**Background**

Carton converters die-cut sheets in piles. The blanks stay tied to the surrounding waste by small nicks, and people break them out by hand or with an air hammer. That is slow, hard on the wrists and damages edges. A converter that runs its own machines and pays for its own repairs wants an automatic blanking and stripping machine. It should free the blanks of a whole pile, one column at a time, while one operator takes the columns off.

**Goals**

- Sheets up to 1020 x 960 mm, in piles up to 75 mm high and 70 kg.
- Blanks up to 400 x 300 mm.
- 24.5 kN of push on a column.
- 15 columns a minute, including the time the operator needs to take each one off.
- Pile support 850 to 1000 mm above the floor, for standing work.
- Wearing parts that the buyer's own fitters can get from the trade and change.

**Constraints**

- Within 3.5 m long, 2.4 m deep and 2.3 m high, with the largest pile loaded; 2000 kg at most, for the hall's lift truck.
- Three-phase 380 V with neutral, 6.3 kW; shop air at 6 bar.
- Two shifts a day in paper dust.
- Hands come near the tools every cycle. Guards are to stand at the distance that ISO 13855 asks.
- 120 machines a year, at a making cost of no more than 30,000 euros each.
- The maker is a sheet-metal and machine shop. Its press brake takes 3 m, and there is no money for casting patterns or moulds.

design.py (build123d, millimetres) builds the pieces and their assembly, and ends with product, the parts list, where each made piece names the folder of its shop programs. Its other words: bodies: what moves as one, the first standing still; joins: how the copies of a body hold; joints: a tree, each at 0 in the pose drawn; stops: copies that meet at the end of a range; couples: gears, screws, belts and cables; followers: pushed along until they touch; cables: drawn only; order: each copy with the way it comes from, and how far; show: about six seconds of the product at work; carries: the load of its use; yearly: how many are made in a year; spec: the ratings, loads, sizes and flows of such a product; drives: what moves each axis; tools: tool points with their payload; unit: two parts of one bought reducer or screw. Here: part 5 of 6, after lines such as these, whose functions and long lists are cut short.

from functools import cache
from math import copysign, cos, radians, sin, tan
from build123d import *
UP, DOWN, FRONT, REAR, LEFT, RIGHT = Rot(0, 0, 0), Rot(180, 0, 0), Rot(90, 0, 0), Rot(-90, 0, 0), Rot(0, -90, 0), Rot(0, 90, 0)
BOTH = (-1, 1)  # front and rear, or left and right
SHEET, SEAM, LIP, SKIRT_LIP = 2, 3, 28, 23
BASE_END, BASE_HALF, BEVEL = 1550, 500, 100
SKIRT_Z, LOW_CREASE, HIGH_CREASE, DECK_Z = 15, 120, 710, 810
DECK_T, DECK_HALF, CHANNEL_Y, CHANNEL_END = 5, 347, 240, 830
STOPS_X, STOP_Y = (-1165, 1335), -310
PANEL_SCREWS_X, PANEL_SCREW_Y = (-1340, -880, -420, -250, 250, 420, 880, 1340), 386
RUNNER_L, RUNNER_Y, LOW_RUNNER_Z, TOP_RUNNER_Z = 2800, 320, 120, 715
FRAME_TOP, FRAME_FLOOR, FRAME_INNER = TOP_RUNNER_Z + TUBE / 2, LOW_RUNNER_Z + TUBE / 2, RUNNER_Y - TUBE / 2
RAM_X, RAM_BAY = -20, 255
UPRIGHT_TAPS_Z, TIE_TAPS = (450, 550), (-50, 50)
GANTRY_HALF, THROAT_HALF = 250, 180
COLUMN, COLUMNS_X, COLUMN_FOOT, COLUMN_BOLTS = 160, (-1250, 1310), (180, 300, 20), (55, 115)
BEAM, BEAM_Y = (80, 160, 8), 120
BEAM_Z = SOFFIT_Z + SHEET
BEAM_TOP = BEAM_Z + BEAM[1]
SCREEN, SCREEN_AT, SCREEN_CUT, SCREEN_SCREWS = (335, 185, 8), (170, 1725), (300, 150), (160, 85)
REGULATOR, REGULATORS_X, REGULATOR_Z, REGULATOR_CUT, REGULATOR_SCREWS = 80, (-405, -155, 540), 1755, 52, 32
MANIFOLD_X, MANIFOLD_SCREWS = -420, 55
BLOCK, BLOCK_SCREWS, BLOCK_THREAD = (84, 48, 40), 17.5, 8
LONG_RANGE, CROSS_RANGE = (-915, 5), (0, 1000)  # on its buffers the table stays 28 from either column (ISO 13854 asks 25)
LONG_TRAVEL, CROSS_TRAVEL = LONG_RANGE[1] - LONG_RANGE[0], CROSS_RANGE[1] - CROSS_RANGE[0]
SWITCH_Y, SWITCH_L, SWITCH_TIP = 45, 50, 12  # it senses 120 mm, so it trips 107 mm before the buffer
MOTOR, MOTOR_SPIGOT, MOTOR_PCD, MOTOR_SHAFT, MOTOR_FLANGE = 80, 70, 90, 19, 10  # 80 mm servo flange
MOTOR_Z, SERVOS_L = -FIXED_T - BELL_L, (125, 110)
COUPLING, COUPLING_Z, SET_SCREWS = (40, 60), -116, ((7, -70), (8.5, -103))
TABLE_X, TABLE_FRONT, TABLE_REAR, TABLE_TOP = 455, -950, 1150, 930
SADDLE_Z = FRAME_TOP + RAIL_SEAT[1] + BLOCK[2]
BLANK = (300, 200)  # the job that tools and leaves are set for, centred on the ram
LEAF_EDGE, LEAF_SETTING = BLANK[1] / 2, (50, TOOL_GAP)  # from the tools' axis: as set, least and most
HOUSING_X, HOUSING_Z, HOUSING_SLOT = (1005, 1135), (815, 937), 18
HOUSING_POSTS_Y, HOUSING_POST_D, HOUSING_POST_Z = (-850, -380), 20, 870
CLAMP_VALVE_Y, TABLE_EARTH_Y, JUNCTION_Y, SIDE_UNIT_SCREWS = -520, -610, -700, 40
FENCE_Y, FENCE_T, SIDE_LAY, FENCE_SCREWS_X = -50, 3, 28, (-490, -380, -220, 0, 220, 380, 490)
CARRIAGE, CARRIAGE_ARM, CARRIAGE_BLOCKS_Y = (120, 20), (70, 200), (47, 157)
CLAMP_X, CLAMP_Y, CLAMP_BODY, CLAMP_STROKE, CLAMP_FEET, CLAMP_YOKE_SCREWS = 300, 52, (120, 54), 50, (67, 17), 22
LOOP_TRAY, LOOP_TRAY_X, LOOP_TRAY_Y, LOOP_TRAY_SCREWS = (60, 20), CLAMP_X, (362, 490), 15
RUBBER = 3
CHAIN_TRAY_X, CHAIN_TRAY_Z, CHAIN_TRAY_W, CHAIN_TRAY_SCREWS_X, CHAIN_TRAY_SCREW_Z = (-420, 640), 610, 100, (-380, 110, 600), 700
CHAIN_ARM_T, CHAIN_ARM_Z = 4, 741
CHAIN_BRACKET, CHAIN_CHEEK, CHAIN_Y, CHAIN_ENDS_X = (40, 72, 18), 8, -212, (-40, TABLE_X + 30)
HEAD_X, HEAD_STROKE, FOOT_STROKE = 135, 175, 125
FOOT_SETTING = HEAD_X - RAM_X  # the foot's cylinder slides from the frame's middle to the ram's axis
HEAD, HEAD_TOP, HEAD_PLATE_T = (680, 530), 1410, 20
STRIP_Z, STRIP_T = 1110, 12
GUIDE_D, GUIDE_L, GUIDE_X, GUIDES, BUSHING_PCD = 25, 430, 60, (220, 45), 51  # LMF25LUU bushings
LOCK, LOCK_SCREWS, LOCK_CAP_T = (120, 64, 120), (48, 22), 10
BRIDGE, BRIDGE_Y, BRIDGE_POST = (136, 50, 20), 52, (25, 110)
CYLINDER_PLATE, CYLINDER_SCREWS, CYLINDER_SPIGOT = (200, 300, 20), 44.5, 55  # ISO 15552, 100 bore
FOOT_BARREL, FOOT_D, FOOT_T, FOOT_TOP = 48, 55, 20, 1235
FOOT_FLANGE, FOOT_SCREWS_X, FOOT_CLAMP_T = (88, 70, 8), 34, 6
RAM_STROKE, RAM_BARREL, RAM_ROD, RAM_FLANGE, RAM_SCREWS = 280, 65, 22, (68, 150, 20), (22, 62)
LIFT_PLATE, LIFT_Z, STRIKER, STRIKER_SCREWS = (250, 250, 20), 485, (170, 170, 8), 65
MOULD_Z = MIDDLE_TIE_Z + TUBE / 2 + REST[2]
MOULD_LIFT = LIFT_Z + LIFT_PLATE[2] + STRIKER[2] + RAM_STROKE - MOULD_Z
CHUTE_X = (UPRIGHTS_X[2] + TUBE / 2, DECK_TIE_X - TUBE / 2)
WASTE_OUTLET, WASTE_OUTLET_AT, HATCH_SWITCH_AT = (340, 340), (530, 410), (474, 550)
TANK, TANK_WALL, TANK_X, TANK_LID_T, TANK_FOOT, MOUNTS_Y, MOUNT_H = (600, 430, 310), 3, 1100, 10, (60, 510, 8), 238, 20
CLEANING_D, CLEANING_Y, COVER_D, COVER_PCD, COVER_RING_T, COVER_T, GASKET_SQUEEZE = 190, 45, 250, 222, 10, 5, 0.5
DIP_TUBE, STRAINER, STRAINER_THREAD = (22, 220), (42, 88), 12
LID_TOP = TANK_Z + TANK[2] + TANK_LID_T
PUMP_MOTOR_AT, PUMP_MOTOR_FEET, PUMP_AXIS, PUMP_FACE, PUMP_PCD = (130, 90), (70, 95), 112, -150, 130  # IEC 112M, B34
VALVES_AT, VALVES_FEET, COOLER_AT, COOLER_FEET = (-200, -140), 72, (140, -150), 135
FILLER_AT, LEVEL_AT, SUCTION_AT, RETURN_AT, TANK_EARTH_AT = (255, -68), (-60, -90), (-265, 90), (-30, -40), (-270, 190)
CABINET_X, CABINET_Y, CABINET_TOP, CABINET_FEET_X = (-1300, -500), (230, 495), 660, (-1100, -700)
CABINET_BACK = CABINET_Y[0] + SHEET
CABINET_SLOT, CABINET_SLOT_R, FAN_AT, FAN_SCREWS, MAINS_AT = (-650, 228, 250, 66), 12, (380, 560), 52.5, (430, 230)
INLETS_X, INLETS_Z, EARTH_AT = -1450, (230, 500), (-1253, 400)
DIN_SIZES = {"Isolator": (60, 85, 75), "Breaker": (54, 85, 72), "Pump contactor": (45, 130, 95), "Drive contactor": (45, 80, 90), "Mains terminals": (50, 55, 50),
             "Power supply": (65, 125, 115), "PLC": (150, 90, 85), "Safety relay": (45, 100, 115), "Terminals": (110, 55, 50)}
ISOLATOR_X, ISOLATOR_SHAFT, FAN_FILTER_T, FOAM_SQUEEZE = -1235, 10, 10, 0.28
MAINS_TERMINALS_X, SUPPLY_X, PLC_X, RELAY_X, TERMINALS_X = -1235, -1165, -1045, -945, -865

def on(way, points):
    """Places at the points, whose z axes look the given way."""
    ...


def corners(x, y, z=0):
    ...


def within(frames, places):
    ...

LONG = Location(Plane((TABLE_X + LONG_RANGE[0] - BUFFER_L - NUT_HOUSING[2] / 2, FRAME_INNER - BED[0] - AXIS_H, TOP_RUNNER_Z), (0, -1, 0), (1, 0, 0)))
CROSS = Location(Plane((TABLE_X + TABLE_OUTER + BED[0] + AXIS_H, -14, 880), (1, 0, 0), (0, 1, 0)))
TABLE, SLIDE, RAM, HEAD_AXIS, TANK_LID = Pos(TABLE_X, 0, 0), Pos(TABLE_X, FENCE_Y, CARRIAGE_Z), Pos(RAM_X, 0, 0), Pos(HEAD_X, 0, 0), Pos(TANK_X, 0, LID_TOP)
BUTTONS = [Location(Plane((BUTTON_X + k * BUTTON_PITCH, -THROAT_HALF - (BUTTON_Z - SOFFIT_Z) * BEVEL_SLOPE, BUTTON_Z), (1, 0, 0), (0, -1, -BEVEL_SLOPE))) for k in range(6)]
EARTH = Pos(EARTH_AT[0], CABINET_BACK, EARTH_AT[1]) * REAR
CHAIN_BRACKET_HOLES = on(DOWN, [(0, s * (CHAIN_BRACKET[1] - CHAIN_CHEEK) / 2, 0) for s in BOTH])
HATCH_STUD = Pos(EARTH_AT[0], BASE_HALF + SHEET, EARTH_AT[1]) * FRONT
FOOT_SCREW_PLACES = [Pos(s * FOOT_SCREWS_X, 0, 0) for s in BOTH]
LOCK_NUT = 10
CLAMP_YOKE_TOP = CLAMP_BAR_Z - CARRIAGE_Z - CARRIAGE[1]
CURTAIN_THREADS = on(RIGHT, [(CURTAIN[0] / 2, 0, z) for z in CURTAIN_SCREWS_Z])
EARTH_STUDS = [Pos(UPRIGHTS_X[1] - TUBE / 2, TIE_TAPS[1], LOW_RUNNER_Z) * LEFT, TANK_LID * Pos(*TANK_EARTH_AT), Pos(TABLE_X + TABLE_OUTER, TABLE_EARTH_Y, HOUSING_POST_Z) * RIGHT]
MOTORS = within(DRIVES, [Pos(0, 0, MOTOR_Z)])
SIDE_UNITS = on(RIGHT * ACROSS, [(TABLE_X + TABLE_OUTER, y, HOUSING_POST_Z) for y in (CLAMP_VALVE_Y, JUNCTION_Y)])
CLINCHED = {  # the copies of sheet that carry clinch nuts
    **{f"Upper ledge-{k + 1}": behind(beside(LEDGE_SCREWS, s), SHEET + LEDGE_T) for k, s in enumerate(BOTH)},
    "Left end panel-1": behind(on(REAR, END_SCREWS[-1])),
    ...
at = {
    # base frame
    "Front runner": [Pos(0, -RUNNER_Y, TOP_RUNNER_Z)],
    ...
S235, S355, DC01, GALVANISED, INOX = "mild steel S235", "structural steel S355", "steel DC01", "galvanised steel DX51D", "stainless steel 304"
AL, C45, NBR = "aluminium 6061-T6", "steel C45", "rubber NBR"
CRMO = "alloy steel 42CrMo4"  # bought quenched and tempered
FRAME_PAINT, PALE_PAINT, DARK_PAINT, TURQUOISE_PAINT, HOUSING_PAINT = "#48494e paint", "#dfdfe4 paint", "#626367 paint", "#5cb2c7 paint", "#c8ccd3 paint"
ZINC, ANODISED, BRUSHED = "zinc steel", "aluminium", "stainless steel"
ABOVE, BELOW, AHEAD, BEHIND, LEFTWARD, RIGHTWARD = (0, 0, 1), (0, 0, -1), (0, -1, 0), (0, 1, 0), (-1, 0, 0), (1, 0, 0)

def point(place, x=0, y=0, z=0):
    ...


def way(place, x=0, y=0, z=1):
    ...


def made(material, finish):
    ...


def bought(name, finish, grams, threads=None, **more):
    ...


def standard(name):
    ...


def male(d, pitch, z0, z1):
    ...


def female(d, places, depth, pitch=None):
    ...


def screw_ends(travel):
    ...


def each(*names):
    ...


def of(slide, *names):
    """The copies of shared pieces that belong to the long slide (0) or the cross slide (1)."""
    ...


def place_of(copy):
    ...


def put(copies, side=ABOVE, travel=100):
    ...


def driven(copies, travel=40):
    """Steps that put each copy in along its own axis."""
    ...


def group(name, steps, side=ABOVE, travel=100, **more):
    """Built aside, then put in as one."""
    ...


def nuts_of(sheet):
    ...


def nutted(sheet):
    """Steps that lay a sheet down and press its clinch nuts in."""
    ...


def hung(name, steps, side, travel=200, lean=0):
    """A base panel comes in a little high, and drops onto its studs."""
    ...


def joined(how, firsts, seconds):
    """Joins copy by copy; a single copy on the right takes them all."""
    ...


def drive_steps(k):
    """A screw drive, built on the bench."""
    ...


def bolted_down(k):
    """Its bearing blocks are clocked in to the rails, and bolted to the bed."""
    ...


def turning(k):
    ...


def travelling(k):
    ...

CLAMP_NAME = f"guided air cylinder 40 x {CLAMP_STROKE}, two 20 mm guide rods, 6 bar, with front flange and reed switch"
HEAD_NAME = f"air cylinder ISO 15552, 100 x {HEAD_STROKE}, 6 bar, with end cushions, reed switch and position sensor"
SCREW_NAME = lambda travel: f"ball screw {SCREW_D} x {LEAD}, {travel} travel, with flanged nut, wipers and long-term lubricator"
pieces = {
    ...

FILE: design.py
    "Power supply": bought("power supply 230 V to 24 V 10 A, fused, DIN rail clip", "aluminium", 1000),
    "PLC": bought("PLC 24 V 12 W, 24 inputs, 16 outputs, two analogue inputs, one analogue output, two pulse axes, DIN rail clip", "dark grey plastic", 650),
    "Safety relay": bought("configurable safety relay 24 V 5 W, two-channel inputs, muting, instant and delayed outputs, DIN rail clip", "yellow plastic", 350),
    "Terminals": bought("terminal blocks 24 V, 20 ways, DIN rail clip", "light grey plastic", 260),
    "Servo drive": bought("servo drive 230 V 1 kW, 5.4 A, 16 A peak, safe torque off, dynamic brake", "black plastic", 1600),
    "Servo drive screw": standard("ISO7380 M5x10"),
    "Cabinet fan": bought("fan 120 x 25, 24 V 4 W", "black plastic", 160, female(4, on(DOWN, corners(FAN_SCREWS, FAN_SCREWS)), 10)),
    "Fan filter": bought("finger guard with filter mat, 120 x 120", "black plastic", 45),
    "Fan screw": standard("ISO7380 M4x20"),
    "Air unit": bought("air service unit G1/2, 8 bar: filter, regulator, pressure switch, dump valve 24 V 2 W", "aluminium", 1300, material="aluminium"),
    "Air unit screw": standard("ISO7380 M6x12"),
    # guides and screw drives; of shared pieces the long slide's copies come first
    "Long rail": bought("profile rail HGR25 x 1620", "steel", 5200, material="hardened steel"),
    "Cross rail": bought("profile rail HGR25 x 1200", "steel", 3850, material="hardened steel"),
    "Long rail screw": standard("ISO4762 M6x25"),
    "Cross rail screw": standard("ISO4762 M6x25"),
    "Guide block": bought("linear guide ball carriage HGH25CA with wipers and long-term lubricator", "steel", 510, female(6, on(UP, corners(BLOCK_SCREWS, BLOCK_SCREWS, BLOCK[2])), BLOCK_THREAD), material="hardened steel"),
    "Long bed": made(S235, FRAME_PAINT),
    "Cross bed": made(S235, ZINC),
    "Bed screw": standard("ISO10642 M8x25"),
    "Fixed block": made(AL, ANODISED),
    "Floating block": made(AL, ANODISED),
    "Bearing block washer": {"bought": "ISO7089 M8"},
    "Bearing block screw": standard("ISO4762 M8x100"),
    "Buffer": bought("rubber buffer 20 x 25 with M6 stud", "black rubber", 18, male(6, 1, 0, -15)),
    "Limit switch": bought("photoelectric proximity sensor M12 x 1, set to 120 mm, 24 V", "brass", 25, male(12, 1, SWITCH_TIP - 2, SWITCH_TIP - SWITCH_L)),
    "Switch nut": {"bought": "ISO4035 M12x1"},
    "Long ball screw": bought(SCREW_NAME(LONG_TRAVEL), "steel", 4050, screw_ends(LONG_TRAVEL), material="hardened steel"),
    "Long ball nut": bought(SCREW_NAME(LONG_TRAVEL), "steel", 560, material="hardened steel"),
    "Cross ball screw": bought(SCREW_NAME(CROSS_TRAVEL), "steel", 4350, screw_ends(CROSS_TRAVEL), material="hardened steel"),
    "Cross ball nut": bought(SCREW_NAME(CROSS_TRAVEL), "steel", 560, material="hardened steel"),
    "Thrust inner ring": bought("angular contact ball bearing 7204 B-2RS, sealed, 20 x 47 x 14", "steel", 35, material="hardened steel"),
    "Thrust outer ring": bought("angular contact ball bearing 7204 B-2RS, sealed, 20 x 47 x 14", "steel", 75, material="hardened steel"),
    "Bearing shim": bought("shim ring DIN 988, 37 x 47 x 0.5", "steel", 2.5, material="steel"),
    "Floating inner ring": {"bought": "BEARING 6204"},
    "Floating outer ring": {"bought": "BEARING 6204"},
    "Lock nut": bought("bearing lock nut M20 x 1", "blackened steel", 35, female(20, [Pos(0, 0, LOCK_NUT)], LOCK_NUT, 1), material="steel"),
    "Coupling": bought("backlash-free jaw coupling 40 x 60, bores 19 and 15", "aluminium", 160, [t for flat, z in SET_SCREWS for t in female(6, [Pos(COUPLING[0] / 2, 0, z - COUPLING_Z) * RIGHT], COUPLING[0] / 2 - flat - 1)], material="aluminium"),
    "Set screw": {"bought": "ISO4026 M6x10"},
    "Motor bell": made(AL, ANODISED),
    "Long servo": bought("AC servo motor 230 V 1000 W, 3.2 N m, 3000 rpm, 17-bit encoder", "black paint", 2700, material="aluminium"),
    "Long rotor": bought("AC servo motor 230 V 1000 W, 3.2 N m, 3000 rpm, 17-bit encoder", "steel", 800, material="steel"),
    "Cross servo": bought("AC servo motor 230 V 750 W, 2.4 N m, 3000 rpm, 17-bit encoder", "black paint", 2200, material="aluminium"),
    "Cross rotor": bought("AC servo motor 230 V 750 W, 2.4 N m, 3000 rpm, 17-bit encoder", "steel", 700, material="steel"),
    "Motor screw": standard("ISO4762 M6x110"),
    "Nut housing": made(AL, ANODISED),
    "Ball nut screw": standard("ISO4762 M6x25"),
    "Long hanger": made(S235, ZINC),
    "Cross hanger": made(S235, ZINC),
    "Hanger foot screw": standard("ISO10642 M6x25"),
    "Hanger screw": standard("ISO4762 M8x30"),
    "Chain tray": made(GALVANISED, ZINC),
    "Chain tray screw": standard("ISO7380 M6x12"),
    "Chain arm": made(S235, ZINC),
    "Chain arm screw": standard("ISO7380 M8x20"),
    "Chain bracket": bought("end bracket of an energy chain, 56 wide inside, R63", "black plastic", 20, female(4, CHAIN_BRACKET_HOLES, 12)),
    "Chain bracket screw": standard("ISO7380 M4x12"),
    # skin of the base
    "Front left panel": made(DC01, PALE_PAINT),
    "Front middle panel": made(DC01, PALE_PAINT),
    "Front right panel": made(DC01, PALE_PAINT),
    "Rear left panel": made(DC01, PALE_PAINT),
    "Rear middle panel": made(DC01, DARK_PAINT),
    "Rear right panel": made(DC01, PALE_PAINT),
    "Left end panel": made(DC01, PALE_PAINT),
    "Right end panel": made(DC01, PALE_PAINT),
    "Panel screw": standard("ISO7380 M5x10"),
    "Window pane": bought("toughened glass pane 450 x 435 x 4", "clear", 1950, material="glass"),
    "Rear pane": made("acrylic", "clear"),
    "Pane screw": standard("ISO7380 M5x10"),
    "Hatch": made(DC01, PALE_PAINT),
    "Hatch stud": standard("STUD M5x12"),
    "Earth nut": standard("ISO4032 M5"),
    "Hatch screw": standard("ISO7380 M5x8"),
    "Service hatch": made(DC01, PALE_PAINT),
    "Waste hatch": made(DC01, PALE_PAINT),
    "Thumb screw": bought("knurled thumb screw DIN 464 M5x10", "zinc steel", 16, male(5, 0.8, 0, -10), material="steel"),
    "Inlet gland": bought("cable gland M25 x 1.5", "black plastic", 25, male(25, 1.5, 0, -12)),
    "Gland nut": bought("gland lock nut M25 x 1.5", "black plastic", 5, female(25, [Pos(0, 0, 6)], 6, 1.5)),
    "Column deck": made(INOX, BRUSHED),
    "Left deck": made(INOX, BRUSHED),
    "Right deck": made(INOX, BRUSHED),
    "Deck screw": standard("ISO10642 M6x16"),
    "Stop plate": made(INOX, BRUSHED),
    "Stop plate screw": standard("ISO7380 M4x6"),
    "Stop button": bought("one-piece emergency stop mushroom button 22 mm, two NC contacts, M12 plug, 24 V", "#e4e4e8 plastic", 80, male(22, 1, 0, -16)),
    # cross table
    "Saddle": made(AL, ANODISED),
    "Block washer": bought("thick washer DIN 7349, 6.4 x 17 x 3", "zinc steel", 4.6, material="steel"),
    "Saddle block screw": standard("ISO4762 M6x35"),
    "Left side beam": made(AL, ANODISED),
    "Right side beam": made(AL, ANODISED),
    "Saddle screw": standard("ISO10642 M8x40"),
    "End beam": made(AL, ANODISED),
    "End beam screw": standard("ISO10642 M12x80"),
    "Front rib": made(AL, ANODISED),
    "Rear rib": made(AL, ANODISED),
    "Rib post": made(AL, ANODISED),
    "Rib post screw": standard("ISO10642 M8x90"),
    "Rib screw": standard("ISO10642 M8x60"),
    "Front leaf": made(INOX, BRUSHED),
    "Rear leaf": made(INOX, BRUSHED),
    "Edge beam": made(INOX, BRUSHED),
    "Leaf shim": bought("laminated shim washer 6.4 x 18, peeled to the gap", "stainless steel", 2.6, material="stainless steel"),
    "Leaf screw": standard("ISO7380 M6x20"),
    "Loop tray": made(GALVANISED, ZINC),
    "Loop tray screw": standard("ISO7380 M6x12"),
    "Side guard": made(DC01, PALE_PAINT),
    "Guard screw": standard("ISO7380 M5x10"),
    "Drive housing": made(DC01, HOUSING_PAINT),
    "Housing cap": made(DC01, HOUSING_PAINT),
    "Housing post": made(AL, ANODISED),
    "Housing post screw": standard("ISO10642 M8x80"),
    "Housing side screw": standard("ISO7380 M8x16"),
    "Housing top screw": standard("ISO7380 M5x10"),
    "Clamp valve": bought("5/2 solenoid air valve G1/8 on its base, with pilot check valves, 24 V 2 W", "aluminium", 320, material="aluminium"),
    "Junction box": bought("sensor junction box, 6 x M8 sockets, 24 V", "black plastic", 140),
    "Side unit screw": standard("ISO4762 M5x12"),
    # cross slide and pile clamp
    "Carriage": made(AL, ANODISED),
    "Carriage block screw": standard("ISO4762 M6x30"),
    "Fence": made(INOX, BRUSHED),
    "Fence screw": standard("ISO10642 M4x12"),
    "Lower jaw": made(INOX, BRUSHED),
    "Lower jaw screw": standard("ISO10642 M6x25"),
    "Clamp cylinder": bought(CLAMP_NAME, "aluminium", 1400, material="aluminium"),
    "Clamp yoke": bought(CLAMP_NAME, "aluminium", 1200, female(6, [Pos(s * CLAMP_YOKE_SCREWS, 0, CLAMP_YOKE_TOP) for s in BOTH], 12), material="steel"),
    "Clamp cylinder screw": standard("ISO4762 M6x20"),
    "Clamp bar": made(S355, ZINC),
    "Jaw facing": made(NBR, "grey rubber"),
    "Stop pin": made(C45, ZINC),
    "Clamp bar screw": standard("ISO10642 M6x16"),
    # gantry frame and head
    "Column foot": made(S235, FRAME_PAINT),
    "Column": made(S235, FRAME_PAINT),
    "Beam": made(S235, FRAME_PAINT),
    "Cylinder plate": made(S235, FRAME_PAINT),
    "Column bolt": {"bought": "ISO4017 M16x50"},
    "Mounting plate": made(S355, ZINC),
    "Mounting screw": standard("ISO10642 M8x20"),
    "Rod lock": bought("pneumatic rod lock for a 25 mm rod, holds 10 kN, spring-applied, opens at 4 bar", "aluminium", 3200, material="aluminium"),
    "Lock cap": made(S355, ZINC),
    "Lock screw": standard("ISO4762 M8x140"),
    "Ball bushing": bought("flanged linear ball bushing LMF25LUU with wipers", "steel", 540, material="hardened steel"),
    "Bushing screw": standard("ISO4762 M5x16"),
    "Head cylinder": bought(HEAD_NAME, "aluminium", 5200, female(10, on(DOWN, corners(CYLINDER_SCREWS, CYLINDER_SCREWS)), 18), material="aluminium"),
    "Head rod": bought(HEAD_NAME, "chrome", 1900, male(20, 1.5, -51, -91), material="steel"),
    "Head cylinder screw": standard("ISO4762 M10x35"),
    "Rod nut": {"bought": "ISO4035 M20x1.5"},
    "Bridge": {**made(S235, ZINC), "threads": female(20, [Pos(0, 0, BRIDGE[2])], BRIDGE[2], 1.5)},
    "Bridge post": made(C45, ZINC),
    "Guide rod": bought(f"hardened, ground and chromed shaft {GUIDE_D} x {GUIDE_L}, tapped M10 at both ends", "chrome", 1610, female(10, [DOWN, Pos(0, 0, GUIDE_L)], 27), material="hardened steel"),
    "Head plate": made("aluminium 7075-T6", ANODISED),
    "Lead gland": {"bought": "GLAND M12"},
    "Pillar": made(AL, ANODISED),
    "Sill": made(CRMO, ZINC),
    "Rod screw": standard("ISO10642 M10x40"),
    "Pillar screw": standard("ISO10642 M10x50"),
    "Strip bar": made(CRMO, ZINC),
    "Strip bar screw": standard("ISO7380 M10x30"),
    "Long strip": made(S355, ZINC),
    "Short strip": made(S235, ZINC),
    "Long facing": made(NBR, "grey rubber"),
    "Short facing": made(NBR, "grey rubber"),
    "Strip screw": standard("ISO7380 M10x35"),
    "Foot cylinder": bought("round air cylinder 40 x 125, 6 bar, with body flange and reed switch", "stainless steel", 900, female(6, within(FOOT_SCREW_PLACES, [DOWN]), FOOT_FLANGE[2]), material="stainless steel"),
    "Foot rod": bought("round air cylinder 40 x 125, 6 bar, with body flange and reed switch", "chrome", 420, male(12, 1.25, FOOT_TOP - HEAD_TOP, FOOT_TOP - HEAD_TOP - 18), material="steel"),
    "Foot clamp": made(AL, ANODISED),
    "Foot cylinder screw": standard("ISO4762 M6x35"),
    "Centre foot": made(AL, ANODISED),
    "Foot facing": made(NBR, "grey rubber"),
    "Guard sensor": bought("infrared area sensor 24 V 2 W", "light grey plastic", 110),
    "Sensor screw": standard("ISO4762 M5x30"),
    "Curtain holder": made(AL, ANODISED),
    "Holder screw": standard("ISO7380 M6x20"),
    "Light curtain": bought("safety light curtain, type 4, 14 mm resolution, 200 high, emitter or receiver, 24 V 3 W", "aluminium", 220, female(5, CURTAIN_THREADS, 8), material="aluminium"),
    "Curtain screw": standard("ISO7380 M5x12"),
    "Head valves": bought("two 5/2 solenoid air valves G1/4 on a manifold, 24 V 4 W", "aluminium", 750, material="aluminium"),
    "Lock valve": bought("3/2 solenoid air valve G1/4 on its base, with pressure switch, 24 V 2 W", "aluminium", 420, material="aluminium"),
    "Head valves screw": standard("ISO4762 M6x12"),
    # skin of the gantry and controls
    "Hood stay": made(GALVANISED, ZINC),
    "Stay screw": standard("ISO7380 M6x12"),
    "Left front cover": made(DC01, DARK_PAINT),
    "Left rear cover": made(DC01, DARK_PAINT),
    "Left wrap": made(DC01, DARK_PAINT),
    "Beam front cover": made(DC01, DARK_PAINT),
    "Beam rear cover": made(DC01, DARK_PAINT),
    "Beam wrap": made(DC01, DARK_PAINT),
    "Left soffit": made(DC01, DARK_PAINT),
    "Right soffit": made(DC01, DARK_PAINT),
    "Front infill": made(DC01, HOUSING_PAINT),
    "Rear infill": made(DC01, HOUSING_PAINT),
    "Right front cover": made(DC01, TURQUOISE_PAINT),
    "Right rear cover": made(DC01, TURQUOISE_PAINT),
    "Right wrap": made(DC01, TURQUOISE_PAINT),
    "Column liner": made(DC01, HOUSING_PAINT),
    "Liner screw": standard("ISO7380 M5x8"),
    "Cover foot screw": standard("ISO7380 M4x6"),
    "Soffit screw": standard("ISO7380 M5x10"),
    "Wrap screw": standard("ISO7380 M5x8"),
    "Touch screen": bought("touch screen HMI 15 inch, 24 V 20 W", "#85868a plastic", 2300, female(4, on(DOWN, corners(*SCREEN_SCREWS)), 6.6)),
    "Screen glass": bought("touch screen HMI 15 inch, 24 V 20 W", "#444446 plastic", 140),
    "Regulator": bought("panel air regulator G1/4, 0 to 8 bar", "#66676b plastic", 330, female(4, on(DOWN, [(s * REGULATOR_SCREWS, 0, 0) for s in BOTH]), 8)),
    "Control screw": standard("ISO7380 M4x8"),
    "Power lamp": bought("pilot lamp 22 mm, LED 24 V", "#7c2430 plastic", 60, male(22, 1, 0, -16)),
    "Mode switch": bought("selector switch 22 mm, 24 V", "#b8ae62 plastic", 60, male(22, 1, 0, -16)),
    "Halt button": bought("push button 22 mm, NC, 24 V", "#a81a2a plastic", 60, male(22, 1, 0, -16)),
    "Start button": bought("push button 22 mm, NO, 24 V", "#2c6e3c plastic", 60, male(22, 1, 0, -16)),
    "Reset switch": bought("key switch 22 mm, 24 V", "#77787c plastic", 60, male(22, 1, 0, -16)),
    "Control nut": bought("ring nut M22 x 1", "black plastic", 4, female(22, [Pos(0, 0, 6)], 6, 1)),
}
for name, piece in pieces.items():
    if "bought" not in piece:
        piece["folder"] = name.lower().replace(" ", "_")

bodies = {
    "frame": each("Front runner"),
    "long screw": turning(0),
    "table": travelling(0) + each("Saddle", "Saddle block screw", "Left side beam", "Right side beam", "Saddle screw", "End beam", "End beam screw", "Front rib", "Rear rib", "Rib post",
                                  "Rib post screw", "Rib screw", "Front leaf", "Rear leaf", "Edge beam", "Leaf shim", "Leaf screw", "Loop tray", "Loop tray screw", "Side guard", "Guard screw", "Drive housing", "Housing cap",
                                  "Housing post", "Housing post screw", "Housing side screw", "Housing top screw", "Clamp valve", "Junction box", "Side unit screw", "Chain arm",
                                  "Chain arm screw", "Cross rail", "Cross rail screw", "Cross bed", "Bed screw", "Cross servo") + each("Earth stud")[2:] + each("Stud washer")[2:]
             + of(1, "Chain bracket", "Chain bracket screw", "Fixed block", "Floating block", "Bearing block washer", "Bearing block screw", "Buffer", "Limit switch", "Switch nut", "Thrust outer ring", "Bearing shim", "Floating outer ring", "Motor bell", "Motor screw"),
    "cross screw": turning(1),
    "carriage": travelling(1) + each("Carriage", "Carriage block screw", "Fence", "Fence screw", "Lower jaw", "Lower jaw screw", "Clamp cylinder", "Clamp cylinder screw"),
    "clamp": each("Clamp yoke", "Clamp bar", "Jaw facing", "Stop pin", "Clamp bar screw"),
    "head": each("Head rod", "Rod nut", "Bridge", "Bridge post", "Guide rod", "Head plate", "Lead gland", "Pillar", "Sill", "Rod screw", "Pillar screw", "Strip bar",
                 "Strip bar screw", "Long strip", "Short strip", "Long facing", "Short facing", "Strip screw", "Guard sensor", "Sensor screw", "Curtain holder", "Holder screw", "Light curtain", "Curtain screw"),
    "foot slide": each("Foot cylinder", "Foot clamp", "Foot cylinder screw"),
    "foot": each("Foot rod", "Centre foot", "Foot facing"),
    "ram": each("Ram rod", "Ram post", "Lift plate", "Striker plate", "Lift plate screw", "Striker screw"),
    "mould": each("Mould base", "Mould post", "Pusher", "Mould dowel", "Mould screw"),
}

UPRIGHTS, TIES, RUNNERS, BOTTOMS = each("Upright"), each("Tie"), each("Front runner", "Rear runner"), each("Bottom runner")
DIN_UNITS = (each("Isolator", "Breaker", "Pump contactor", "Drive contactor"), each("Mains terminals", "Power supply", "PLC", "Safety relay", "Terminals"))
INNER_PANEL_SCREWS = [screw for screw in each("Panel screw") if abs(point(place_of(screw))[0]) < PANEL_SCREWS_X[-1]]
CONTROLS = each("Power lamp", "Mode switch", "Halt button", "Start button", "Reset switch") + each("Stop button")[2:]
joins = [
    # MIG fillet welds
    *[j for s in (0, 1) for posts in [UPRIGHTS[4 * s:4 * s + 4]] for j in (
        joined("weld", posts, [BOTTOMS[s]]) + joined("weld", posts, [RUNNERS[s]]) + joined("weld", TIES[:5], [BOTTOMS[s]]) + joined("weld", TIES[5:7], posts[1:3])
        + joined("weld", each("Ram bearer"), posts[1:3]) + joined("weld", of(s, "Foot plate", "Lower ledge"), [BOTTOMS[s]])
        + joined("weld", TIES[7:] + of(s, "Rail seat", "Upper ledge") + each("Left column seat", "Right column seat", "Deck bar"), [RUNNERS[s]]))],
    *joined("weld", each("Deck post"), TIES[5:6]), *joined("weld", each("Deck bar")[1:], TIES[7:]), *joined("weld", each("Long bed"), RUNNERS[1:]),
    *joined("weld", each("Column"), each("Column foot")), *[j for beam in each("Beam") for j in joined("weld", each("Column", "Cylinder plate"), [beam])],
    *joined("weld", each("Left tank end", "Right tank end", "Tank foot", "Tank lid"), each("Tank trough")), *joined("weld", each("Tank boss", "Cover ring"), each("Right tank end")),
    # TIG stitch welds on the underside
    *joined("weld", each("Edge beam"), each("Front leaf", "Rear leaf")),
    # TIG corner welds, ground flush
    *joined("weld", each("Left end panel", "Right end panel"), each("Front left panel", "Front right panel")), *joined("weld", each("Housing cap"), each("Drive housing")),
    *[j for s, cover in enumerate(each("Beam front cover", "Beam rear cover")) for j in joined("weld", of(s, "Left soffit", "Right soffit"), [cover])],
    *joined("press", of(0, "Post bush"), each("Lower guide plate")), *joined("press", of(1, "Post bush"), each("Upper guide plate")), *joined("press", each("Mould dowel"), each("Mould base")),
    *joined("press", each("Post spacer", "Wiper seat"), each("Post bush")), *joined("press", each("Post wiper"), each("Wiper seat")), *[j for plate in each("Lower guide plate", "Upper guide plate") for j in joined("press", each("Guide dowel"), [plate])],
    *[j for k, screw in enumerate(each("Long ball screw", "Cross ball screw")) for j in joined("press", of(k, "Thrust inner ring", "Floating inner ring"), [screw])],
    *[j for sheet in CLINCHED for j in joined("press", nuts_of(sheet), [sheet])],
    *[j for s in (0, 1) for j in joined("press", of(s, "Skirt stud"), of(s, "Lower ledge"))], *joined("press", each("Hatch stud"), each("Hatch")),
    *joined("glue", each("Window pane", "Cabinet seal", "Hatch seal"), each("Front middle panel", "Cabinet", "Cabinet")),
    *joined("glue", each("Jaw facing"), each("Clamp bar")), *joined("glue", each("Long facing", "Short facing", "Foot facing"), each("Long strip", "Short strip", "Centre foot")),
    *[j for units, rail in zip(DIN_UNITS, each("DIN rail")) for j in joined("snap", units, [rail])],
]

# The table pulls the pile through, then feeds it forward a row at a time. The clamp holds it to the last row, which needs margins of 40 at fence and side lay.
# Mould, strips, foot and head cylinder stand on the ram's axis. The head lands on the waste, which lies on the leaves' edges, and the rod locks shut.
# The ram's force goes through mould, blanks and waste into strips, bars, sills, pillars, head plate, guide rods, locks and gantry.
# The ram stops 3 above the waste and the head rises: the blanks of a full pile stand 4 under the strips, and are slid off over the waste.
# The skeleton is lifted off the table by hand, and loose trim is swept from the deck into the chute.
PILE, REAR_MARGIN, ROWS, (COLUMN_PITCH, ROW_PITCH) = 85, 40, 4, [size + 10 for size in BLANK]
LAST_ROW = LEAF_EDGE + REAR_MARGIN - FENCE_Y
AT_WORK = {"long": RAM_X - TABLE_X, "cross": 580}  # the PLC strokes head and ram only with the pile under them
PILE_TOP, RAM_IDLE = TABLE_TOP + PILE, RAM_STROKE - MOULD_LIFT
LANDED, UNDER_PILE = STRIP_Z - RUBBER - PILE_TOP, RAM_IDLE + TABLE_TOP - DECK_Z
FOOT_ON_PILE = FOOT_TOP - FOOT_T - RUBBER - LANDED - PILE_TOP
joints = [
    {"name": "long", "type": "slide", "on": "frame", "moves": "table", "at": [TABLE_X, 0, SADDLE_Z], "axis": RIGHTWARD, "range": LONG_RANGE},
    {"name": "long screw", "type": "hinge", "on": "frame", "moves": "long screw", "at": point(LONG), "axis": way(LONG)},
    {"name": "cross", "type": "slide", "on": "table", "moves": "carriage", "at": point(SLIDE), "axis": BEHIND, "range": CROSS_RANGE},
    {"name": "cross screw", "type": "hinge", "on": "table", "moves": "cross screw", "at": point(CROSS), "axis": way(CROSS)},
    {"name": "clamp", "type": "slide", "on": "carriage", "moves": "clamp", "at": point(SLIDE, 0, CLAMP_Y), "axis": ABOVE, "range": [0, CLAMP_STROKE]},
    {"name": "head", "type": "slide", "on": "frame", "moves": "head", "at": [GUIDE_X, 0, HEAD_TOP], "axis": BELOW, "range": [0, HEAD_STROKE], "after": AT_WORK},
    {"name": "foot setting", "type": "slide", "on": "head", "moves": "foot slide", "at": [HEAD_X, 0, HEAD_TOP], "axis": LEFTWARD, "range": [0, FOOT_SETTING], "holds_by": ["Foot clamp-1", "Head plate-1"]},
    {"name": "foot", "type": "slide", "on": "foot slide", "moves": "foot", "at": [HEAD_X, 0, FOOT_TOP], "axis": BELOW, "range": [0, FOOT_STROKE], "after": {"foot setting": FOOT_SETTING}},
    {"name": "ram", "type": "slide", "on": "frame", "moves": "ram", "at": [RAM_X, 0, LIFT_Z], "axis": ABOVE, "range": [0, RAM_STROKE], "after": AT_WORK},
    {"name": "mould", "type": "slide", "on": "frame", "moves": "mould", "at": [RAM_X, 0, MOULD_Z], "axis": ABOVE, "range": [0, MOULD_LIFT], "lifts_off": True},
]
stops = [
    *[{"joint": joint, "at": end, "between": [of(k, "Nut housing")[0], buffer]} for k, (joint, ends) in enumerate((("long", LONG_RANGE), ("cross", CROSS_RANGE))) for end, buffer in zip(ends, of(k, "Buffer"))],
    *[{"joint": joint, "at": end, "between": pair} for joint, stroke, pair in (
        ("clamp", CLAMP_STROKE, ["Clamp yoke-1", "Clamp cylinder-1"]), ("head", HEAD_STROKE, ["Head rod-1", "Head cylinder-1"]),
        ("foot", FOOT_STROKE, ["Foot rod-1", "Foot cylinder-1"]), ("ram", RAM_STROKE, ["Ram rod-1", "Ram cylinder-1"])) for end in (0, stroke)],
    {"joint": "mould", "at": 0, "between": ["Mould base-1", "Mould rest-1"]},
    *[{"joint": "foot setting", "at": end, "between": [screw, "Head plate-1"]} for end, screw in zip((FOOT_SETTING, 0), each("Foot cylinder screw"))],
]
# Screws: motor torque x 2 pi x 0.9 / lead. Cylinders: ring area x 6 bar of air or piston area x 125 bar of oil; the clamp pulls with the ring areas of both its cylinders.
drives = [
    {"joint": "long", "by": ["Long servo-1", "Long rotor-1"], "rated": 900, "peak": 2700, "speed": 500},
    {"joint": "cross", "by": ["Cross servo-1", "Cross rotor-1"], "rated": 670, "peak": 2000, "speed": 500},
    {"joint": "clamp", "by": ["Clamp cylinder-1", "Clamp yoke-1"], "rated": 1250, "peak": 1650, "speed": 120},
    {"joint": "head", "by": ["Head cylinder-1", "Head rod-1"], "rated": 4400, "peak": 5800, "speed": 400, "brake": True},
    {"joint": "foot", "by": ["Foot cylinder-1", "Foot rod-1"], "rated": 630, "peak": 840, "speed": 300},
    {"joint": "ram", "by": ["Ram cylinder-1", "Ram rod-1"], "rated": 24500, "peak": 25500, "speed": 160, "brake": True},
]

# Screws on the moving bodies, the drives and the pump set go in with medium thread-locker.
order = [
    *group("base frame", [
        put(BOTTOMS), put(TIES[:5]), put(UPRIGHTS), put(each("Ram bearer"), travel=450), put(TIES[5:7], travel=200), put(each("Deck post")), put(RUNNERS), put(TIES[7:], travel=150),
        put(each("Rail seat", "Left column seat", "Right column seat", "Deck bar")), put(each("Long bed"), AHEAD, 30), put(each("Foot plate"), BELOW),
        *[step for s, side in enumerate((AHEAD, BEHIND)) for step in (
            group(f"upper ledge {s + 1}", nutted(f"Upper ledge-{s + 1}"), side) + group(f"lower ledge {s + 1}", [put(of(s, "Lower ledge")), put(of(s, "Skirt stud"), BELOW, 15)], side))],
        *group("feet", [put(each("Levelling foot")), put(each("Foot nut"))], BELOW)]),
    *group("lower guide", [put(each("Lower guide plate")), put(of(0, "Post bush")), put(each("Post spacer")), *driven(each("Grease nipple"))], travel=600), *driven(each("Guide plate screw")),
    put(each("Ram cylinder", "Ram rod"), travel=850), *group("upper guide", [put(each("Upper guide plate")), put(of(1, "Post bush")), put(each("Wiper seat")), put(each("Post wiper"))], travel=500),
    put(each("Guide dowel"), travel=70), *driven(each("Ram screw"), 70),
    put(each("Ram post"), travel=850), put(each("Lift plate"), travel=400), *driven(each("Lift plate screw"), 50), put(each("Striker plate"), travel=400), *driven(each("Striker screw")),
    *group("mould rests", [put(each("Mould rest")), put(each("Rest pin", "Key pin", "Mould switch")), *driven(each("Rest pin screw", "Mould switch screw"))], travel=300), *driven(each("Rest screw")),
    {"put": each("Waste chute"), "path": [[0, 115, -90], [0, 0, -25], [0, 700, 0]]}, *driven(each("Chute screw")), put(each("Hatch switch"), BEHIND), *driven(each("Hatch switch screw")),
    put(each("Tank mount"), travel=30),

    *group("hydraulic unit", [
        put(each("Tank trough")), put(each("Left tank end", "Right tank end"), travel=350), put(each("Tank boss", "Cover ring"), RIGHTWARD), put(each("Tank foot"), BELOW), put(each("Tank lid")),
        *driven(each("Drain plug", "Level eye")), put(each("Dip tube"), travel=300),
        *[{"put": each(name), "path": [[0, 0, -STRAINER_THREAD - 2], [80, 0, 0], [0, CLEANING_Y - y, 100], [TANK[0], 0, 0]]} for name, (_, y) in (("Suction strainer", SUCTION_AT), ("Return diffuser", RETURN_AT))],
        put(each("Cover gasket"), RIGHTWARD), put(each("Cleaning cover"), RIGHTWARD), *driven(each("Cover screw")),
        *group("pump set", [put(each("Pump motor")), put(each("Pump"), LEFTWARD), *driven(each("Pump screw"), 200)]), *driven(each("Pump motor washer"), 10), *driven(each("Pump motor bolt"), 27),
        put(each("Oil valves", "Oil cooler", "Filler cap", "Oil switch"), travel=200), *driven(each("Oil valves screw", "Cooler screw"), 25)], RIGHTWARD, 700), *driven(each("Tank bolt")), *driven(each("Stud washer")[:2], 25), *driven(each("Earth stud")[:2], 25),
    *group("cabinet", [*nutted("Cabinet-1"), put(each("Slot grommet"), AHEAD), put(each("Inlet gland")[2:], LEFTWARD), put(each("Gland nut")[2:], RIGHTWARD, 30), put(each("Fan filter"), RIGHTWARD),
                       put(each("DIN rail", "Servo drive", "Cabinet fan", "Cabinet seal") + each("Earth washer")[:1], BEHIND, 300), put(each("Hatch seal"), BEHIND),
                       *driven(each("Earth screw", "DIN rail screw", "Servo drive screw", "Fan screw"))], BEHIND, 300),
    *driven(each("Cabinet screw")), put(DIN_UNITS[0] + DIN_UNITS[1], BEHIND, 300), put(each("Air unit"), BEHIND), *driven(each("Air unit screw"), 15),
    *group("chain tray", [put(each("Chain tray")), put(of(0, "Chain bracket")), *driven(of(0, "Chain bracket screw"))], travel=250), *driven(each("Chain tray screw")),
    put(each("Long rail")), *driven(each("Long rail screw")), put(of(0, "Guide block")[1:3], LEFTWARD, 1100), put(of(0, "Guide block")[::3], RIGHTWARD, 200),
    *group("long drive", drive_steps(0), travel=250), *bolted_down(0),
    *[step for name, side in (("left", LEFTWARD), ("right", RIGHTWARD)) for step in hung(
        f"{name} corner", [put(each(f"Front {name} panel")), *group(f"{name} end", nutted(f"{name.title()} end panel-1"), side)], -1, 1100)],
    *hung("front window", [put(each("Front middle panel")), *driven(each("Window pane"))], -1), *hung("rear window", nutted("Rear middle panel-1"), 1),
    *hung("louvred panel", nutted("Rear right panel-1"), 1), *hung("inlet panel", [*nutted("Rear left panel-1"), put(each("Inlet gland")[:2], BEHIND), put(each("Gland nut")[:2], AHEAD, 30)], 1, lean=0.9),
    *driven(INNER_PANEL_SCREWS, 20),
    *group("hatch", [put(each("Hatch")), put(each("Hatch stud"), BEHIND), put(each("Earth washer")[1:], AHEAD), put(each("Earth nut"), AHEAD),
                     put(each("Isolator handle"), BEHIND), put(each("Control nut")[8:], AHEAD)], BEHIND),
    put(each("Rear pane", "Waste hatch"), BEHIND), put(each("Service hatch"), RIGHTWARD), *driven(each("Hatch screw", "Pane screw", "Thumb screw")),
    *group("mould", [put(each("Mould base")), put(each("Mould dowel"), BELOW), put(each("Mould post")), put(each("Pusher")), *driven(each("Mould screw"), 50)], travel=250),
    *group("table frame", [
        put(each("Saddle")), put(each("Left side beam", "Right side beam", "Rib post")), *driven(each("Saddle screw"), 50), put(each("End beam")), *driven(each("End beam screw"), 90),
        put(each("Front rib", "Rear rib")), *driven(each("Rib post screw", "Rib screw"), 100), put(each("Housing post"), RIGHTWARD), *driven(each("Housing post screw"), 90),
        put(each("Chain arm"), BEHIND), put(each("Loop tray"), BELOW), put(of(1, "Chain bracket"), BEHIND), *driven(each("Chain arm screw", "Loop tray screw") + of(1, "Chain bracket screw"))], travel=150),
    put(of(0, "Block washer")), *driven(each("Saddle block screw") + of(0, "Hanger screw"), 45),
    *[{"put": [deck], "path": [[0, 0, DECK_T + 1], [end * 1600, 0, 0]]} for end, deck in zip(BOTH, each("Left deck", "Right deck"))], put(each("Column deck")), *driven(each("Deck screw")),
    put(each("Cross rail")), *driven(each("Cross rail screw")), put(of(1, "Guide block")[1::2], AHEAD, 250), put(of(1, "Guide block")[::2], AHEAD, 150),
    put(each("Cross bed"), RIGHTWARD), *driven(each("Bed screw")), *group("cross drive", drive_steps(1), RIGHTWARD), *bolted_down(1),
    put(each("Clamp valve", "Junction box") + each("Stud washer")[2:], RIGHTWARD), *driven(each("Side unit screw") + each("Earth stud")[2:]),
    *group("leaves", [put(each("Front leaf", "Rear leaf")), put(each("Edge beam"), BELOW, 120)], travel=120), put(each("Leaf shim"), BELOW, 60),
    *[{"put": [screw], "path": [[40 * way(place_of(screw))[0], 0, 0], [0, 0, -100]]} for screw in each("Leaf screw")],
    *group("carriage", [put(each("Carriage")), put(each("Lower jaw"), BELOW), *driven(each("Lower jaw screw"))]),
    put(of(1, "Block washer")), *driven(each("Carriage block screw") + of(1, "Hanger screw")), put(each("Fence")), *driven(each("Fence screw")),
    *[put([body, yoke], travel=150) for body, yoke in zip(each("Clamp cylinder"), each("Clamp yoke"))], *driven(each("Clamp cylinder screw")),
    *group("jaw", [put(each("Clamp bar")), put(each("Jaw facing", "Stop pin"), BELOW), *driven(each("Clamp bar screw")[4:])]), *driven(each("Clamp bar screw")[:4]),
    *group("housing", [put(each("Drive housing")), put(each("Housing cap")[:1], AHEAD), put(each("Housing cap")[1:], BEHIND)], RIGHTWARD, 200),
    put(each("Side guard"), LEFTWARD), *driven(each("Housing side screw", "Housing top screw", "Guard screw")),
    *group("gantry", [
        put(each("Column foot")), put(each("Column")), put(each("Beam")[:1], AHEAD), put(each("Beam")[1:], BEHIND), put(each("Cylinder plate")),
        put(each("Head cylinder", "Head rod"), travel=150), *driven(each("Head cylinder screw")), put(each("Rod nut"), BELOW, 150),
        *group("head guide", [put(each("Mounting plate")), put(each("Rod lock")), put(each("Lock cap")), *driven(each("Lock screw"), 150),
                              put(each("Ball bushing")), *driven(each("Bushing screw"), 130)], BELOW, 270), *driven(each("Mounting screw")),
        *group("head", [
            put(each("Head plate")), put(each("Guide rod", "Bridge post", "Lead gland")), put(each("Foot cylinder", "Foot rod"), travel=250), put(each("Foot clamp"), BELOW, 200), *driven(each("Foot cylinder screw"), 40), put(each("Bridge")),
            *driven(each("Rod screw"), 50), *group("foot", [put(each("Centre foot")), put(each("Foot facing"), BELOW)], BELOW), put(each("Guard sensor", "Pillar"), BELOW),
            *driven(each("Sensor screw")), put(each("Sill"), BELOW), *driven(each("Pillar screw"), 60),
            put(each("Strip bar"), BELOW), *driven(each("Strip bar screw")),
            *group("curtains", [put(each("Curtain holder")), put(each("Light curtain"), travel=250), *driven(each("Curtain screw"))], BELOW, 300), *driven(each("Holder screw")),
            *group("strips", [put(each("Long strip", "Short strip")), put(each("Long facing", "Short facing"), BELOW)], BELOW), *driven(each("Strip screw"))], BELOW, 450),
        put(each("Head valves", "Lock valve")), *[step for stay in each("Hood stay") for step in group(stay.lower(), nutted(stay))],
        *driven(each("Head valves screw", "Stay screw"))], travel=300), *[put([bolt], travel=60) for bolt in each("Column bolt")],
    put(each("Front infill"), AHEAD, 300), put(each("Rear infill"), BEHIND, 300),
    *[step for half, side in (("front", AHEAD), ("rear", BEHIND)) for end in ("Left", "Right") for step in group(f"{end} {half} face", nutted(f"{end} {half} cover-1"), side, 300)],
    *[{"put": [screw], "path": [[0, 0, 40], [0, -copysign(40, y), 0], [copysign(450, x), 0, 0]]} for screw in each("Cover foot screw") for x, y, _ in [point(place_of(screw))]],
    *driven([screw for screw in each("Panel screw") if screw not in INNER_PANEL_SCREWS], 20),
    {"put": each("Column liner"), "path": [[-10, 0, 0], [0, -600, 0]]}, *driven(each("Liner screw"), 20),
    *group("control cover", [
        *nutted("Beam front cover-1"), put(of(0, "Left soffit", "Right soffit"), BEHIND), put(each("Touch screen", "Screen glass"), AHEAD), put(each("Regulator"), AHEAD),
        *driven(each("Control screw")), *driven(CONTROLS, 50), *driven(each("Control nut")[:6], 45)], AHEAD, 300),
    *group("rear cover", [*nutted("Beam rear cover-1"), put(of(1, "Left soffit", "Right soffit"), AHEAD)], BEHIND, 300), *driven(each("Soffit screw")),
    put(each("Left wrap"), (-1, 0, 1), 200), put(each("Right wrap"), (1, 0, 1), 200), put(each("Beam wrap"), (1, 0, 4), 30), *driven(each("Wrap screw"), 45),
    *group("deck stops", [put(each("Stop plate")), put(each("Stop button")[:2]), put(each("Control nut")[6:8], BELOW)]), *driven(each("Stop plate screw")),
]

# ================================================================ cables and hoses
POWER, NEUTRAL, SERVO, ENCODER, SIGNAL, EARTHING, AIR, OIL, CHAIN = "black rubber", "blue rubber", "orange rubber", "purple rubber", "grey rubber", "green and yellow rubber", "blue plastic", "black rubber", "black plastic"
TERMINAL_Y, FLOOR_LANE, HOOD_LANE, TRAY_LANE, ARM_LANE, SADDLE_LANE, HOUSING_LANE = CABINET_BACK + 20, FRAME_FLOOR + 10, 1680, CHAIN_TRAY_Z + 10, CHAIN_ARM_Z + 10, 829, 824


def lead(d, finish, *way_points, body="frame"):
    """A cable along straight runs with round corners. A body's name changes what carries it; a point's fourth number is its radius."""
    stops = []
    for entry in way_points:
        if isinstance(entry, str):
            body = entry
        else:
            stops.append((body, Vector(*entry[:3]), entry[3] if len(entry) > 3 else 3.2 * d))
    runs = [(b[1] - a[1]).normalized() for a, b in zip(stops, stops[1:])]
    through = []
    for (body, corner, radius), before, after in zip(stops, runs[:1] + runs, runs + runs[-1:]):
        back = radius * tan(radians(before.get_angle(after) / 2))
        for spot, heading in ((corner - before * back, before), (corner + after * back, after)):
            if not through or (spot - Vector(*through[-1][1])).length > 1:
                through.append([body, [round(v, 1) for v in spot], [round(v, 3) for v in heading]])
    return {"d": d, "finish": finish, "through": through}


def terminal(copy, side, dx=0, dy=0):
    """A point on the top (1) or underside (-1) of a unit in the cabinet."""
    x, _, z = point(place_of(copy))
    return x + dx, TERMINAL_Y + dy, z + side * DIN_SIZES.get(copy.rpartition("-")[0], (70, 150))[1] / 2


def link(d, finish, a, b, z):
    """A wire between two terminals, with its level run at z."""
    return lead(d, finish, a, (*a[:2], z), (*b[:2], z), b)


def outward(k, y):
    """From the k-th field terminal out through the cabinet's slot as far as y."""
    start, lane, z = terminal("Terminals-1", -1, 48 - 6 * k, 9 * (k // 6) - 8), CABINET_SLOT[0] - 105 + 13 * k, 242 - 7 * (k % 6)
    return [start, (*start[:2], z), (lane, start[1], z), (lane, y, z)]


def along(points, **changes):
    """The points, and one more for each coordinate that changes, in the order given."""
    for axis, value in changes.items():
        points = [*points, tuple(value if name == axis[0] else old for name, old in zip("xyz", points[-1]))]
    return points


def from_drive(k, dx, y):
    return along([terminal(f"Servo drive-{k}", -1, dx, 90)], z=CABINET_SLOT[1] + 22, y=y)


def from_relay(k, y):
    """From the safety relay's own terminals out through the cabinet's slot as far as y."""
    return along([terminal("Safety relay-1", -1, 0, 30 + 10 * k)], z=215, x=CABINET_SLOT[0] - 98 + 13 * k, y=y)


def up_the_column(k):
    return along(outward(k, 11 * k - 40), x=COLUMNS_X[0], z=HOOD_LANE)


def table_loop(y):
    bend, radius = CHAIN_TRAY_X[1] - 20, (ARM_LANE - TRAY_LANE) / 2
    return ["table", (bend, y, TRAY_LANE, radius), (bend, y, ARM_LANE, radius)]


def to_the_table(k, feed):
    """Lane k of the rolling loop from the tray to the chain arm, and up along the front saddle."""
    y, riser = feed[-1][1], TABLE_X - 100 - 14 * k
    return [*along(feed, z=TRAY_LANE, x=-60), *table_loop(y), (TABLE_X - 40, y, ARM_LANE),
            (riser, -CHANNEL_Y - 8, ARM_LANE), (riser, -CHANNEL_Y - 8, SADDLE_LANE), (TABLE_X - 30, SADDLE_LANES_Y[k], SADDLE_LANE)]


def clamp_loop(x):
    return [(x, 580, HOUSING_LANE, 40), (x, 580, HOUSING_LANE + 80, 40), "carriage", (x, FENCE_Y + CLAMP_Y + CLAMP_BODY[1] / 2 - 1, HOUSING_LANE + 80)]


def to_the_clamp(k, feed):
    """Lane k of the rolling loop under the rear leaf."""
    x = TABLE_X + LOOP_TRAY_X - 10 + 10 * k
    return [*along(feed, y=430 + 10 * k, z=HOUSING_LANE, x=x), *clamp_loop(x)]


def to_the_head(feed, x, y, crown=1890):
    """The rolling loop that stands in the hood."""
    foot = feed[-1]
    return [*feed, (*foot[:2], foot[2] + 30), "head", (*foot[:2], crown, 60), (x, y, crown, 60)]


TRAY_LANES_Y, SADDLE_LANES_Y = [CHAIN_Y - 22 + 11 * k for k in range(5)], (-243, -234, -224, -215, -207)
SOCKETS = [[point(motor, MOTOR / 2 + 5, 0, z) for z in (20 - length, -length - 16)] for motor, length in zip(MOTORS, SERVOS_L)]  # power, encoder
SWITCHES = [point(p, z=SWITCH_TIP - SWITCH_L) for p in at["Limit switch"]]
STUDS = [point(p, z=3) for p in EARTH_STUDS]  # frame, tank, table
BLOCKS = [point(p, z=-36) for p in BUTTONS]
VALVE, JUNCTION = point(SIDE_UNITS[0], z=57), point(SIDE_UNITS[1], z=40)
OIL_VALVES, OIL_COOLER, OIL_SWITCH, PUMP = (point(TANK_LID, *spot) for spot in (VALVES_AT, COOLER_AT, LEVEL_AT, (PUMP_MOTOR_AT[0] + PUMP_FACE, PUMP_MOTOR_AT[1], PUMP_AXIS)))
LOCK_ENDS, LOCK_PORT_Z = [GUIDES[0] + s * (LOCK[0] / 2 - 1) for s in BOTH], BEAM_Z + LOCK[2] / 2
REGULATOR_Y, VALVES_Z = 50 - GANTRY_HALF, BEAM_TOP + 42

# Supply rails
#   380 V 3-phase and neutral, 32 A: gland, mains terminals, 4-pole isolator; PE goes to the earth screws of cabinet, hatch, frame, tank and table.
#     Breaker 1 (16 A): 24 V supply, between a phase and neutral (220 V).
#     The two safety contactors in series feed breakers 2 and 3 (16 A each), and so all that moves by power.
#     Breaker 2: both servo drives, each between a phase and neutral (220 V, 16 A peak). Breaker 3: pump contactor with overload relay, then the pump motor (8.5 A).
#   Servo drive 1: long motor and its encoder. Servo drive 2: cross motor and its encoder, through the energy chain.
#   24 V, 10 A from the supply, shared out at the terminals (7.5 A drawn): PLC, safety relay, touch screen, light curtains, cabinet fan and cooler fan.
#     PLC outputs: pulses to both drives, clamp valve and pilot lamp; through the safety relay's contacts: pump contactor, oil valve, head, foot and lock valves.
#     PLC inputs: buttons and switches, ram transducer, head position, cylinder switches, lock pressure, mould switch, limit switches, oil switch, air pressure.
#     The ram rises only with the head landed and the locks vented. The table moves only with the pusher 20 under the pile, and leaves the tools only with the mould on its rests.
#     Past a limit switch, 135 from a column, a slide creeps at 50 mm/s with 150 N; from full speed it stops in 21 mm, and meets its buffer with 0.4 J at most.
#     Safety relay, stop circuit: the three stop buttons and the waste hatch's switch in two channels. At once it opens the oil dump valve, takes the 24 V off
#       the oil valve and the pump contactor, and vents the air, so that the rod locks shut; after 0.2 s of braking it drops both safety contactors. Check valves keep the clamp shut.
#     Safety relay, guard circuit: both light curtains and both area sensors, these muted from the head's landing to its return. It opens the oil dump valve,
#       shuts the rod locks, brakes the servos and takes their torque off; pump, air and clamp stay on, and the start button goes on with the pile.
#   Air, 6 bar: gland, service unit, three regulators (head, foot, clamp), valves, cylinders; the rod locks take it unreduced.
#   Oil, 125 bar: tank, strainer, pump, valve block, ram; back through the cooler.
cables = [
    # mains and cabinet
    lead(13, POWER, *along([(INLETS_X, BASE_HALF + 30, INLETS_Z[0])], y=MAINS_AT[0], x=MAINS_TERMINALS_X, y2=TERMINAL_Y), terminal("Mains terminals-1", -1)),
    lead(4, EARTHING, terminal("Mains terminals-1", 1, EARTH_AT[0] - MAINS_TERMINALS_X, -16), (EARTH_AT[0], TERMINAL_Y - 16, EARTH_AT[1])),
    lead(4, EARTHING, *along([terminal("Mains terminals-1", -1, 18, 10)], z=FRAME_FLOOR + 32, x=CABINET_SLOT[0] + 112, y=TIE_TAPS[1], z2=LOW_RUNNER_Z, x2=STUDS[0][0])),
    lead(4, EARTHING, STUDS[0], *along([(STUDS[0][0] - 10, TIE_TAPS[1] + 40, LOW_RUNNER_Z + 30)], y=215, z=FLOOR_LANE, x=760, z2=LID_TOP + 30), (*STUDS[1][:2], LID_TOP + 30), STUDS[1]),
    lead(4, EARTHING, *along(to_the_table(4, along([STUDS[0]], x=-540, y=TRAY_LANES_Y[4])), x=1062, y=TABLE_EARTH_Y, z=HOUSING_POST_Z, x2=STUDS[2][0])),
    lead(4, EARTHING, *along([point(EARTH, z=4)], y=340, x=EARTH_AT[0] + 200, y2=440, x2=EARTH_AT[0]), point(HATCH_STUD, z=8)),
    lead(10, POWER, terminal("Mains terminals-1", 1), terminal("Isolator-1", -1)),
    link(6, POWER, terminal("Isolator-1", 1, 9), terminal("Breaker-1", 1, -9), 610),
    link(8, POWER, terminal("Isolator-1", 1, 0, 20), terminal("Drive contactor-1", 1, 0, 20), 635),
    link(6, POWER, terminal("Drive contactor-1", -1, 8, -6), terminal("Drive contactor-2", -1, -8, -6), 470),
    link(6, POWER, terminal("Drive contactor-2", 1), terminal("Breaker-3", 1, 9), 627),
    link(6, POWER, terminal("Breaker-3", 1, -12), terminal("Breaker-2", 1), 610),
    *[lead(4, NEUTRAL, *along([terminal("Isolator-1", 1, -18, end[1] - TERMINAL_Y)], z=605, x=ISOLATOR_X - 48, z2=z, x2=end[0]), end)
      for z, end in ((415, terminal("Power supply-1", 1, -20, 4)), (404, terminal("Servo drive-1", -1, 20, 14)), (404, terminal("Servo drive-2", -1, 20, 24)))],
    lead(6, POWER, terminal("Breaker-1", -1), terminal("Power supply-1", 1)),
    link(6, POWER, terminal("Breaker-3", -1), terminal("Pump contactor-1", -1, -14), 450),
    *[link(6, POWER, terminal("Breaker-2", -1, 10, 12 * k), terminal(drive, -1, 0, 12 * k), 395) for k, drive in enumerate(each("Servo drive"))],
    link(5, SIGNAL, terminal("Power supply-1", 1, 20, -8), terminal("Terminals-1", 1, 10, -8), 382),
    link(8, SIGNAL, terminal("PLC-1", 1, 55, 3), terminal("Terminals-1", 1, -10, 3), 374),
    link(4, SIGNAL, terminal("Safety relay-1", 1, 0, 12), terminal("Terminals-1", 1, -40, 12), 366),
    *[link(4, SIGNAL, terminal("Safety relay-1", 1, 0, 25 + 8 * k), terminal(contactor, -1, 0, 25 + 8 * k), 410) for k, contactor in enumerate(each("Drive contactor"))],
    link(4, SIGNAL, terminal("PLC-1", 1, 40, 22), terminal("Safety relay-1", 1, -14, 22), 372),
    link(4, SIGNAL, terminal("Safety relay-1", 1, -8, 40), terminal("Pump contactor-1", -1, -12, 40), 415),
    *[link(4, SIGNAL, terminal("Safety relay-1", 1, 14, 48 + 6 * k), terminal(drive, -1, -15, 48 + 6 * k), 378) for k, drive in enumerate(each("Servo drive"))],
    *[link(5, SIGNAL, terminal("PLC-1", 1, -20 - 20 * k, 35), terminal(drive, -1, 0, 60 + 12 * k), 385) for k, drive in enumerate(each("Servo drive"))],
    link(4, SIGNAL, terminal("Terminals-1", 1, 45), (CABINET_X[1] - 14, FAN_AT[0] + 50, FAN_AT[1] - 60), 350),
    # long slide
    *[lead(d, finish, *along(from_drive(1, dx, 110), x=x, z=z, y=y)) for (d, finish, dx), (x, y, z) in zip(((9, SERVO, 22), (6, ENCODER, 5)), SOCKETS[0])],
    lead(4, SIGNAL, *along(outward(11, SWITCHES[0][1] - 10), z=SWITCHES[0][2]), (SWITCHES[0][0] - 30, *SWITCHES[0][1:]), SWITCHES[0]),
    lead(4, SIGNAL, *along(outward(14, 190), x=-470, z=655, y=FRAME_INNER - 15, x2=SWITCHES[1][0] + 40), (SWITCHES[1][0] + 40, *SWITCHES[1][1:]), SWITCHES[1]),
    # table: cross motor, switches and pile clamp
    *[lead(12, CHAIN, (CHAIN_ENDS_X[0] + 19, y, TRAY_LANE), *table_loop(y), (CHAIN_ENDS_X[1] + 19, y, ARM_LANE)) for s in BOTH for y in [CHAIN_Y + s * (CHAIN_BRACKET[1] - CHAIN_CHEEK) / 2]],
    *[lead(8, CHAIN, (x, 465, HOUSING_LANE), *clamp_loop(x), body="table") for s in BOTH for x in [TABLE_X + LOOP_TRAY_X + s * 19]],
    lead(6, ENCODER, *along(to_the_table(0, from_drive(2, 18, TRAY_LANES_Y[0])), x=HOUSING_X[0] + 10), (*SOCKETS[1][1][:2], SADDLE_LANE), SOCKETS[1][1]),
    lead(9, SERVO, *to_the_table(1, from_drive(2, 0, TRAY_LANES_Y[1])), (*SOCKETS[1][0][:2], SADDLE_LANE), SOCKETS[1][0]),
    lead(8, SIGNAL, *along(to_the_table(2, outward(9, TRAY_LANES_Y[2])), x=1114, y=-450), (1114, *JUNCTION[1:]), JUNCTION),
    lead(8, AIR, *along(to_the_table(3, along([(REGULATORS_X[2] + 22, REGULATOR_Y, REGULATOR_Z)], x=620, y=100, x2=-500) + along([(-700, 26, REGULATOR_Z - 25)], x=COLUMNS_X[0] + 20, z=500, x2=-560, y=TRAY_LANES_Y[3])),
                        x=1125, y=-430), (1125, VALVE[1], VALVE[2] - 20), (*VALVE[:2], VALVE[2] - 20)),
    lead(4, SIGNAL, *along([(JUNCTION[0] - 10, JUNCTION[1] + 28, JUNCTION[2])], y=VALVE[1] - 11), body="table"),
    lead(4, SIGNAL, *along([SWITCHES[2]], y=-150), (1080, -200, 836), (1080, -600, 836), (1080, JUNCTION[1] + 20, JUNCTION[2] - 12), (JUNCTION[0], JUNCTION[1] + 20, JUNCTION[2] - 12), body="table"),
    lead(4, SIGNAL, *along([SWITCHES[3]], y=1136, x=1105, z=920, y2=JUNCTION[1] - 20, z2=JUNCTION[2] + 12, x2=JUNCTION[0]), body="table"),
    *[lead(6, AIR, *to_the_clamp(k, along([(*VALVE[:2], VALVE[2] + 20 + 8 * k)], x=1116 + 8 * k)), body="table") for k in (0, 1)],
    lead(4, SIGNAL, *to_the_clamp(2, along([(*JUNCTION[:2], JUNCTION[2] + 18)], x=1070) + [(1128, -600, 910)]), body="table"),
    *[lead(d, finish, *[point(SLIDE, s * (CLAMP_X - CLAMP_FEET[0] - 6), CLAMP_Y + y, CARRIAGE[1] + 3.5) for s in BOTH], body="carriage") for d, finish, y in ((6, AIR, -8), (6, AIR, 0), (4, SIGNAL, 8))],
    # stop buttons on the deck, hatch switch and oil dump valve
    lead(5, SIGNAL, *along(outward(6, -FRAME_INNER + 20), x=STOPS_X[0], z=DECK_Z - 27, y=STOP_Y + 8)),
    lead(5, SIGNAL, *along(outward(12, 0), z=FLOOR_LANE, y=-FRAME_INNER + 7, x=STOPS_X[1], z2=DECK_Z - 27, y2=STOP_Y + 8)),
    lead(4, SIGNAL, *along(from_relay(0, 167), x=-400), *along([(-330, 167, FLOOR_LANE)], x=CHUTE_X[1] + 25, y=HATCH_SWITCH_AT[0], z=HATCH_SWITCH_AT[1], x2=CHUTE_X[1] - SHEET)),
    lead(5, SIGNAL, *along(from_relay(1, 198), x=-400), *along([(-330, 198, FLOOR_LANE)], x=788, z=LID_TOP + 45, y=OIL_VALVES[1] + 90, x2=OIL_VALVES[0] - 37)),
    # gantry: controls, valves and head
    lead(8, SIGNAL, *along(up_the_column(0), x=-330), *along([(-230, -110, HOOD_LANE)], x=SCREEN_AT[0], y=43 - GANTRY_HALF)),
    *[lead(d, SIGNAL, *along(up_the_column(k), x=-350 - 20 * k), (-250, -110 - 12 * k, HOOD_LANE - 30), (BLOCKS[n][0], -110 - 12 * k, HOOD_LANE - 30), point(BUTTONS[n], z=-75), BLOCKS[n]) for d, k, n in ((6, 1, 0), (5, 2, 5))],
    *[lead(3, SIGNAL, point(a, 5, 0, -36), point(a, 5, 0, -52), point(b, -5, 0, -52), point(b, -5, 0, -36)) for a, b in zip(BUTTONS[:4], BUTTONS[1:])],
    lead(5, SIGNAL, *along(up_the_column(3), x=-520, y=-BEAM_Y, z=VALVES_Z, x2=MANIFOLD_X - 27)),
    lead(4, SIGNAL, *along(up_the_column(4), x=RAM_X - 61)),
    lead(4, SIGNAL, *along([(RAM_X - 61, 0, HOOD_LANE + 8)], x=RAM_X - 85, z=HOOD_LANE + HEAD_STROKE - 15, x2=RAM_X - 61)),
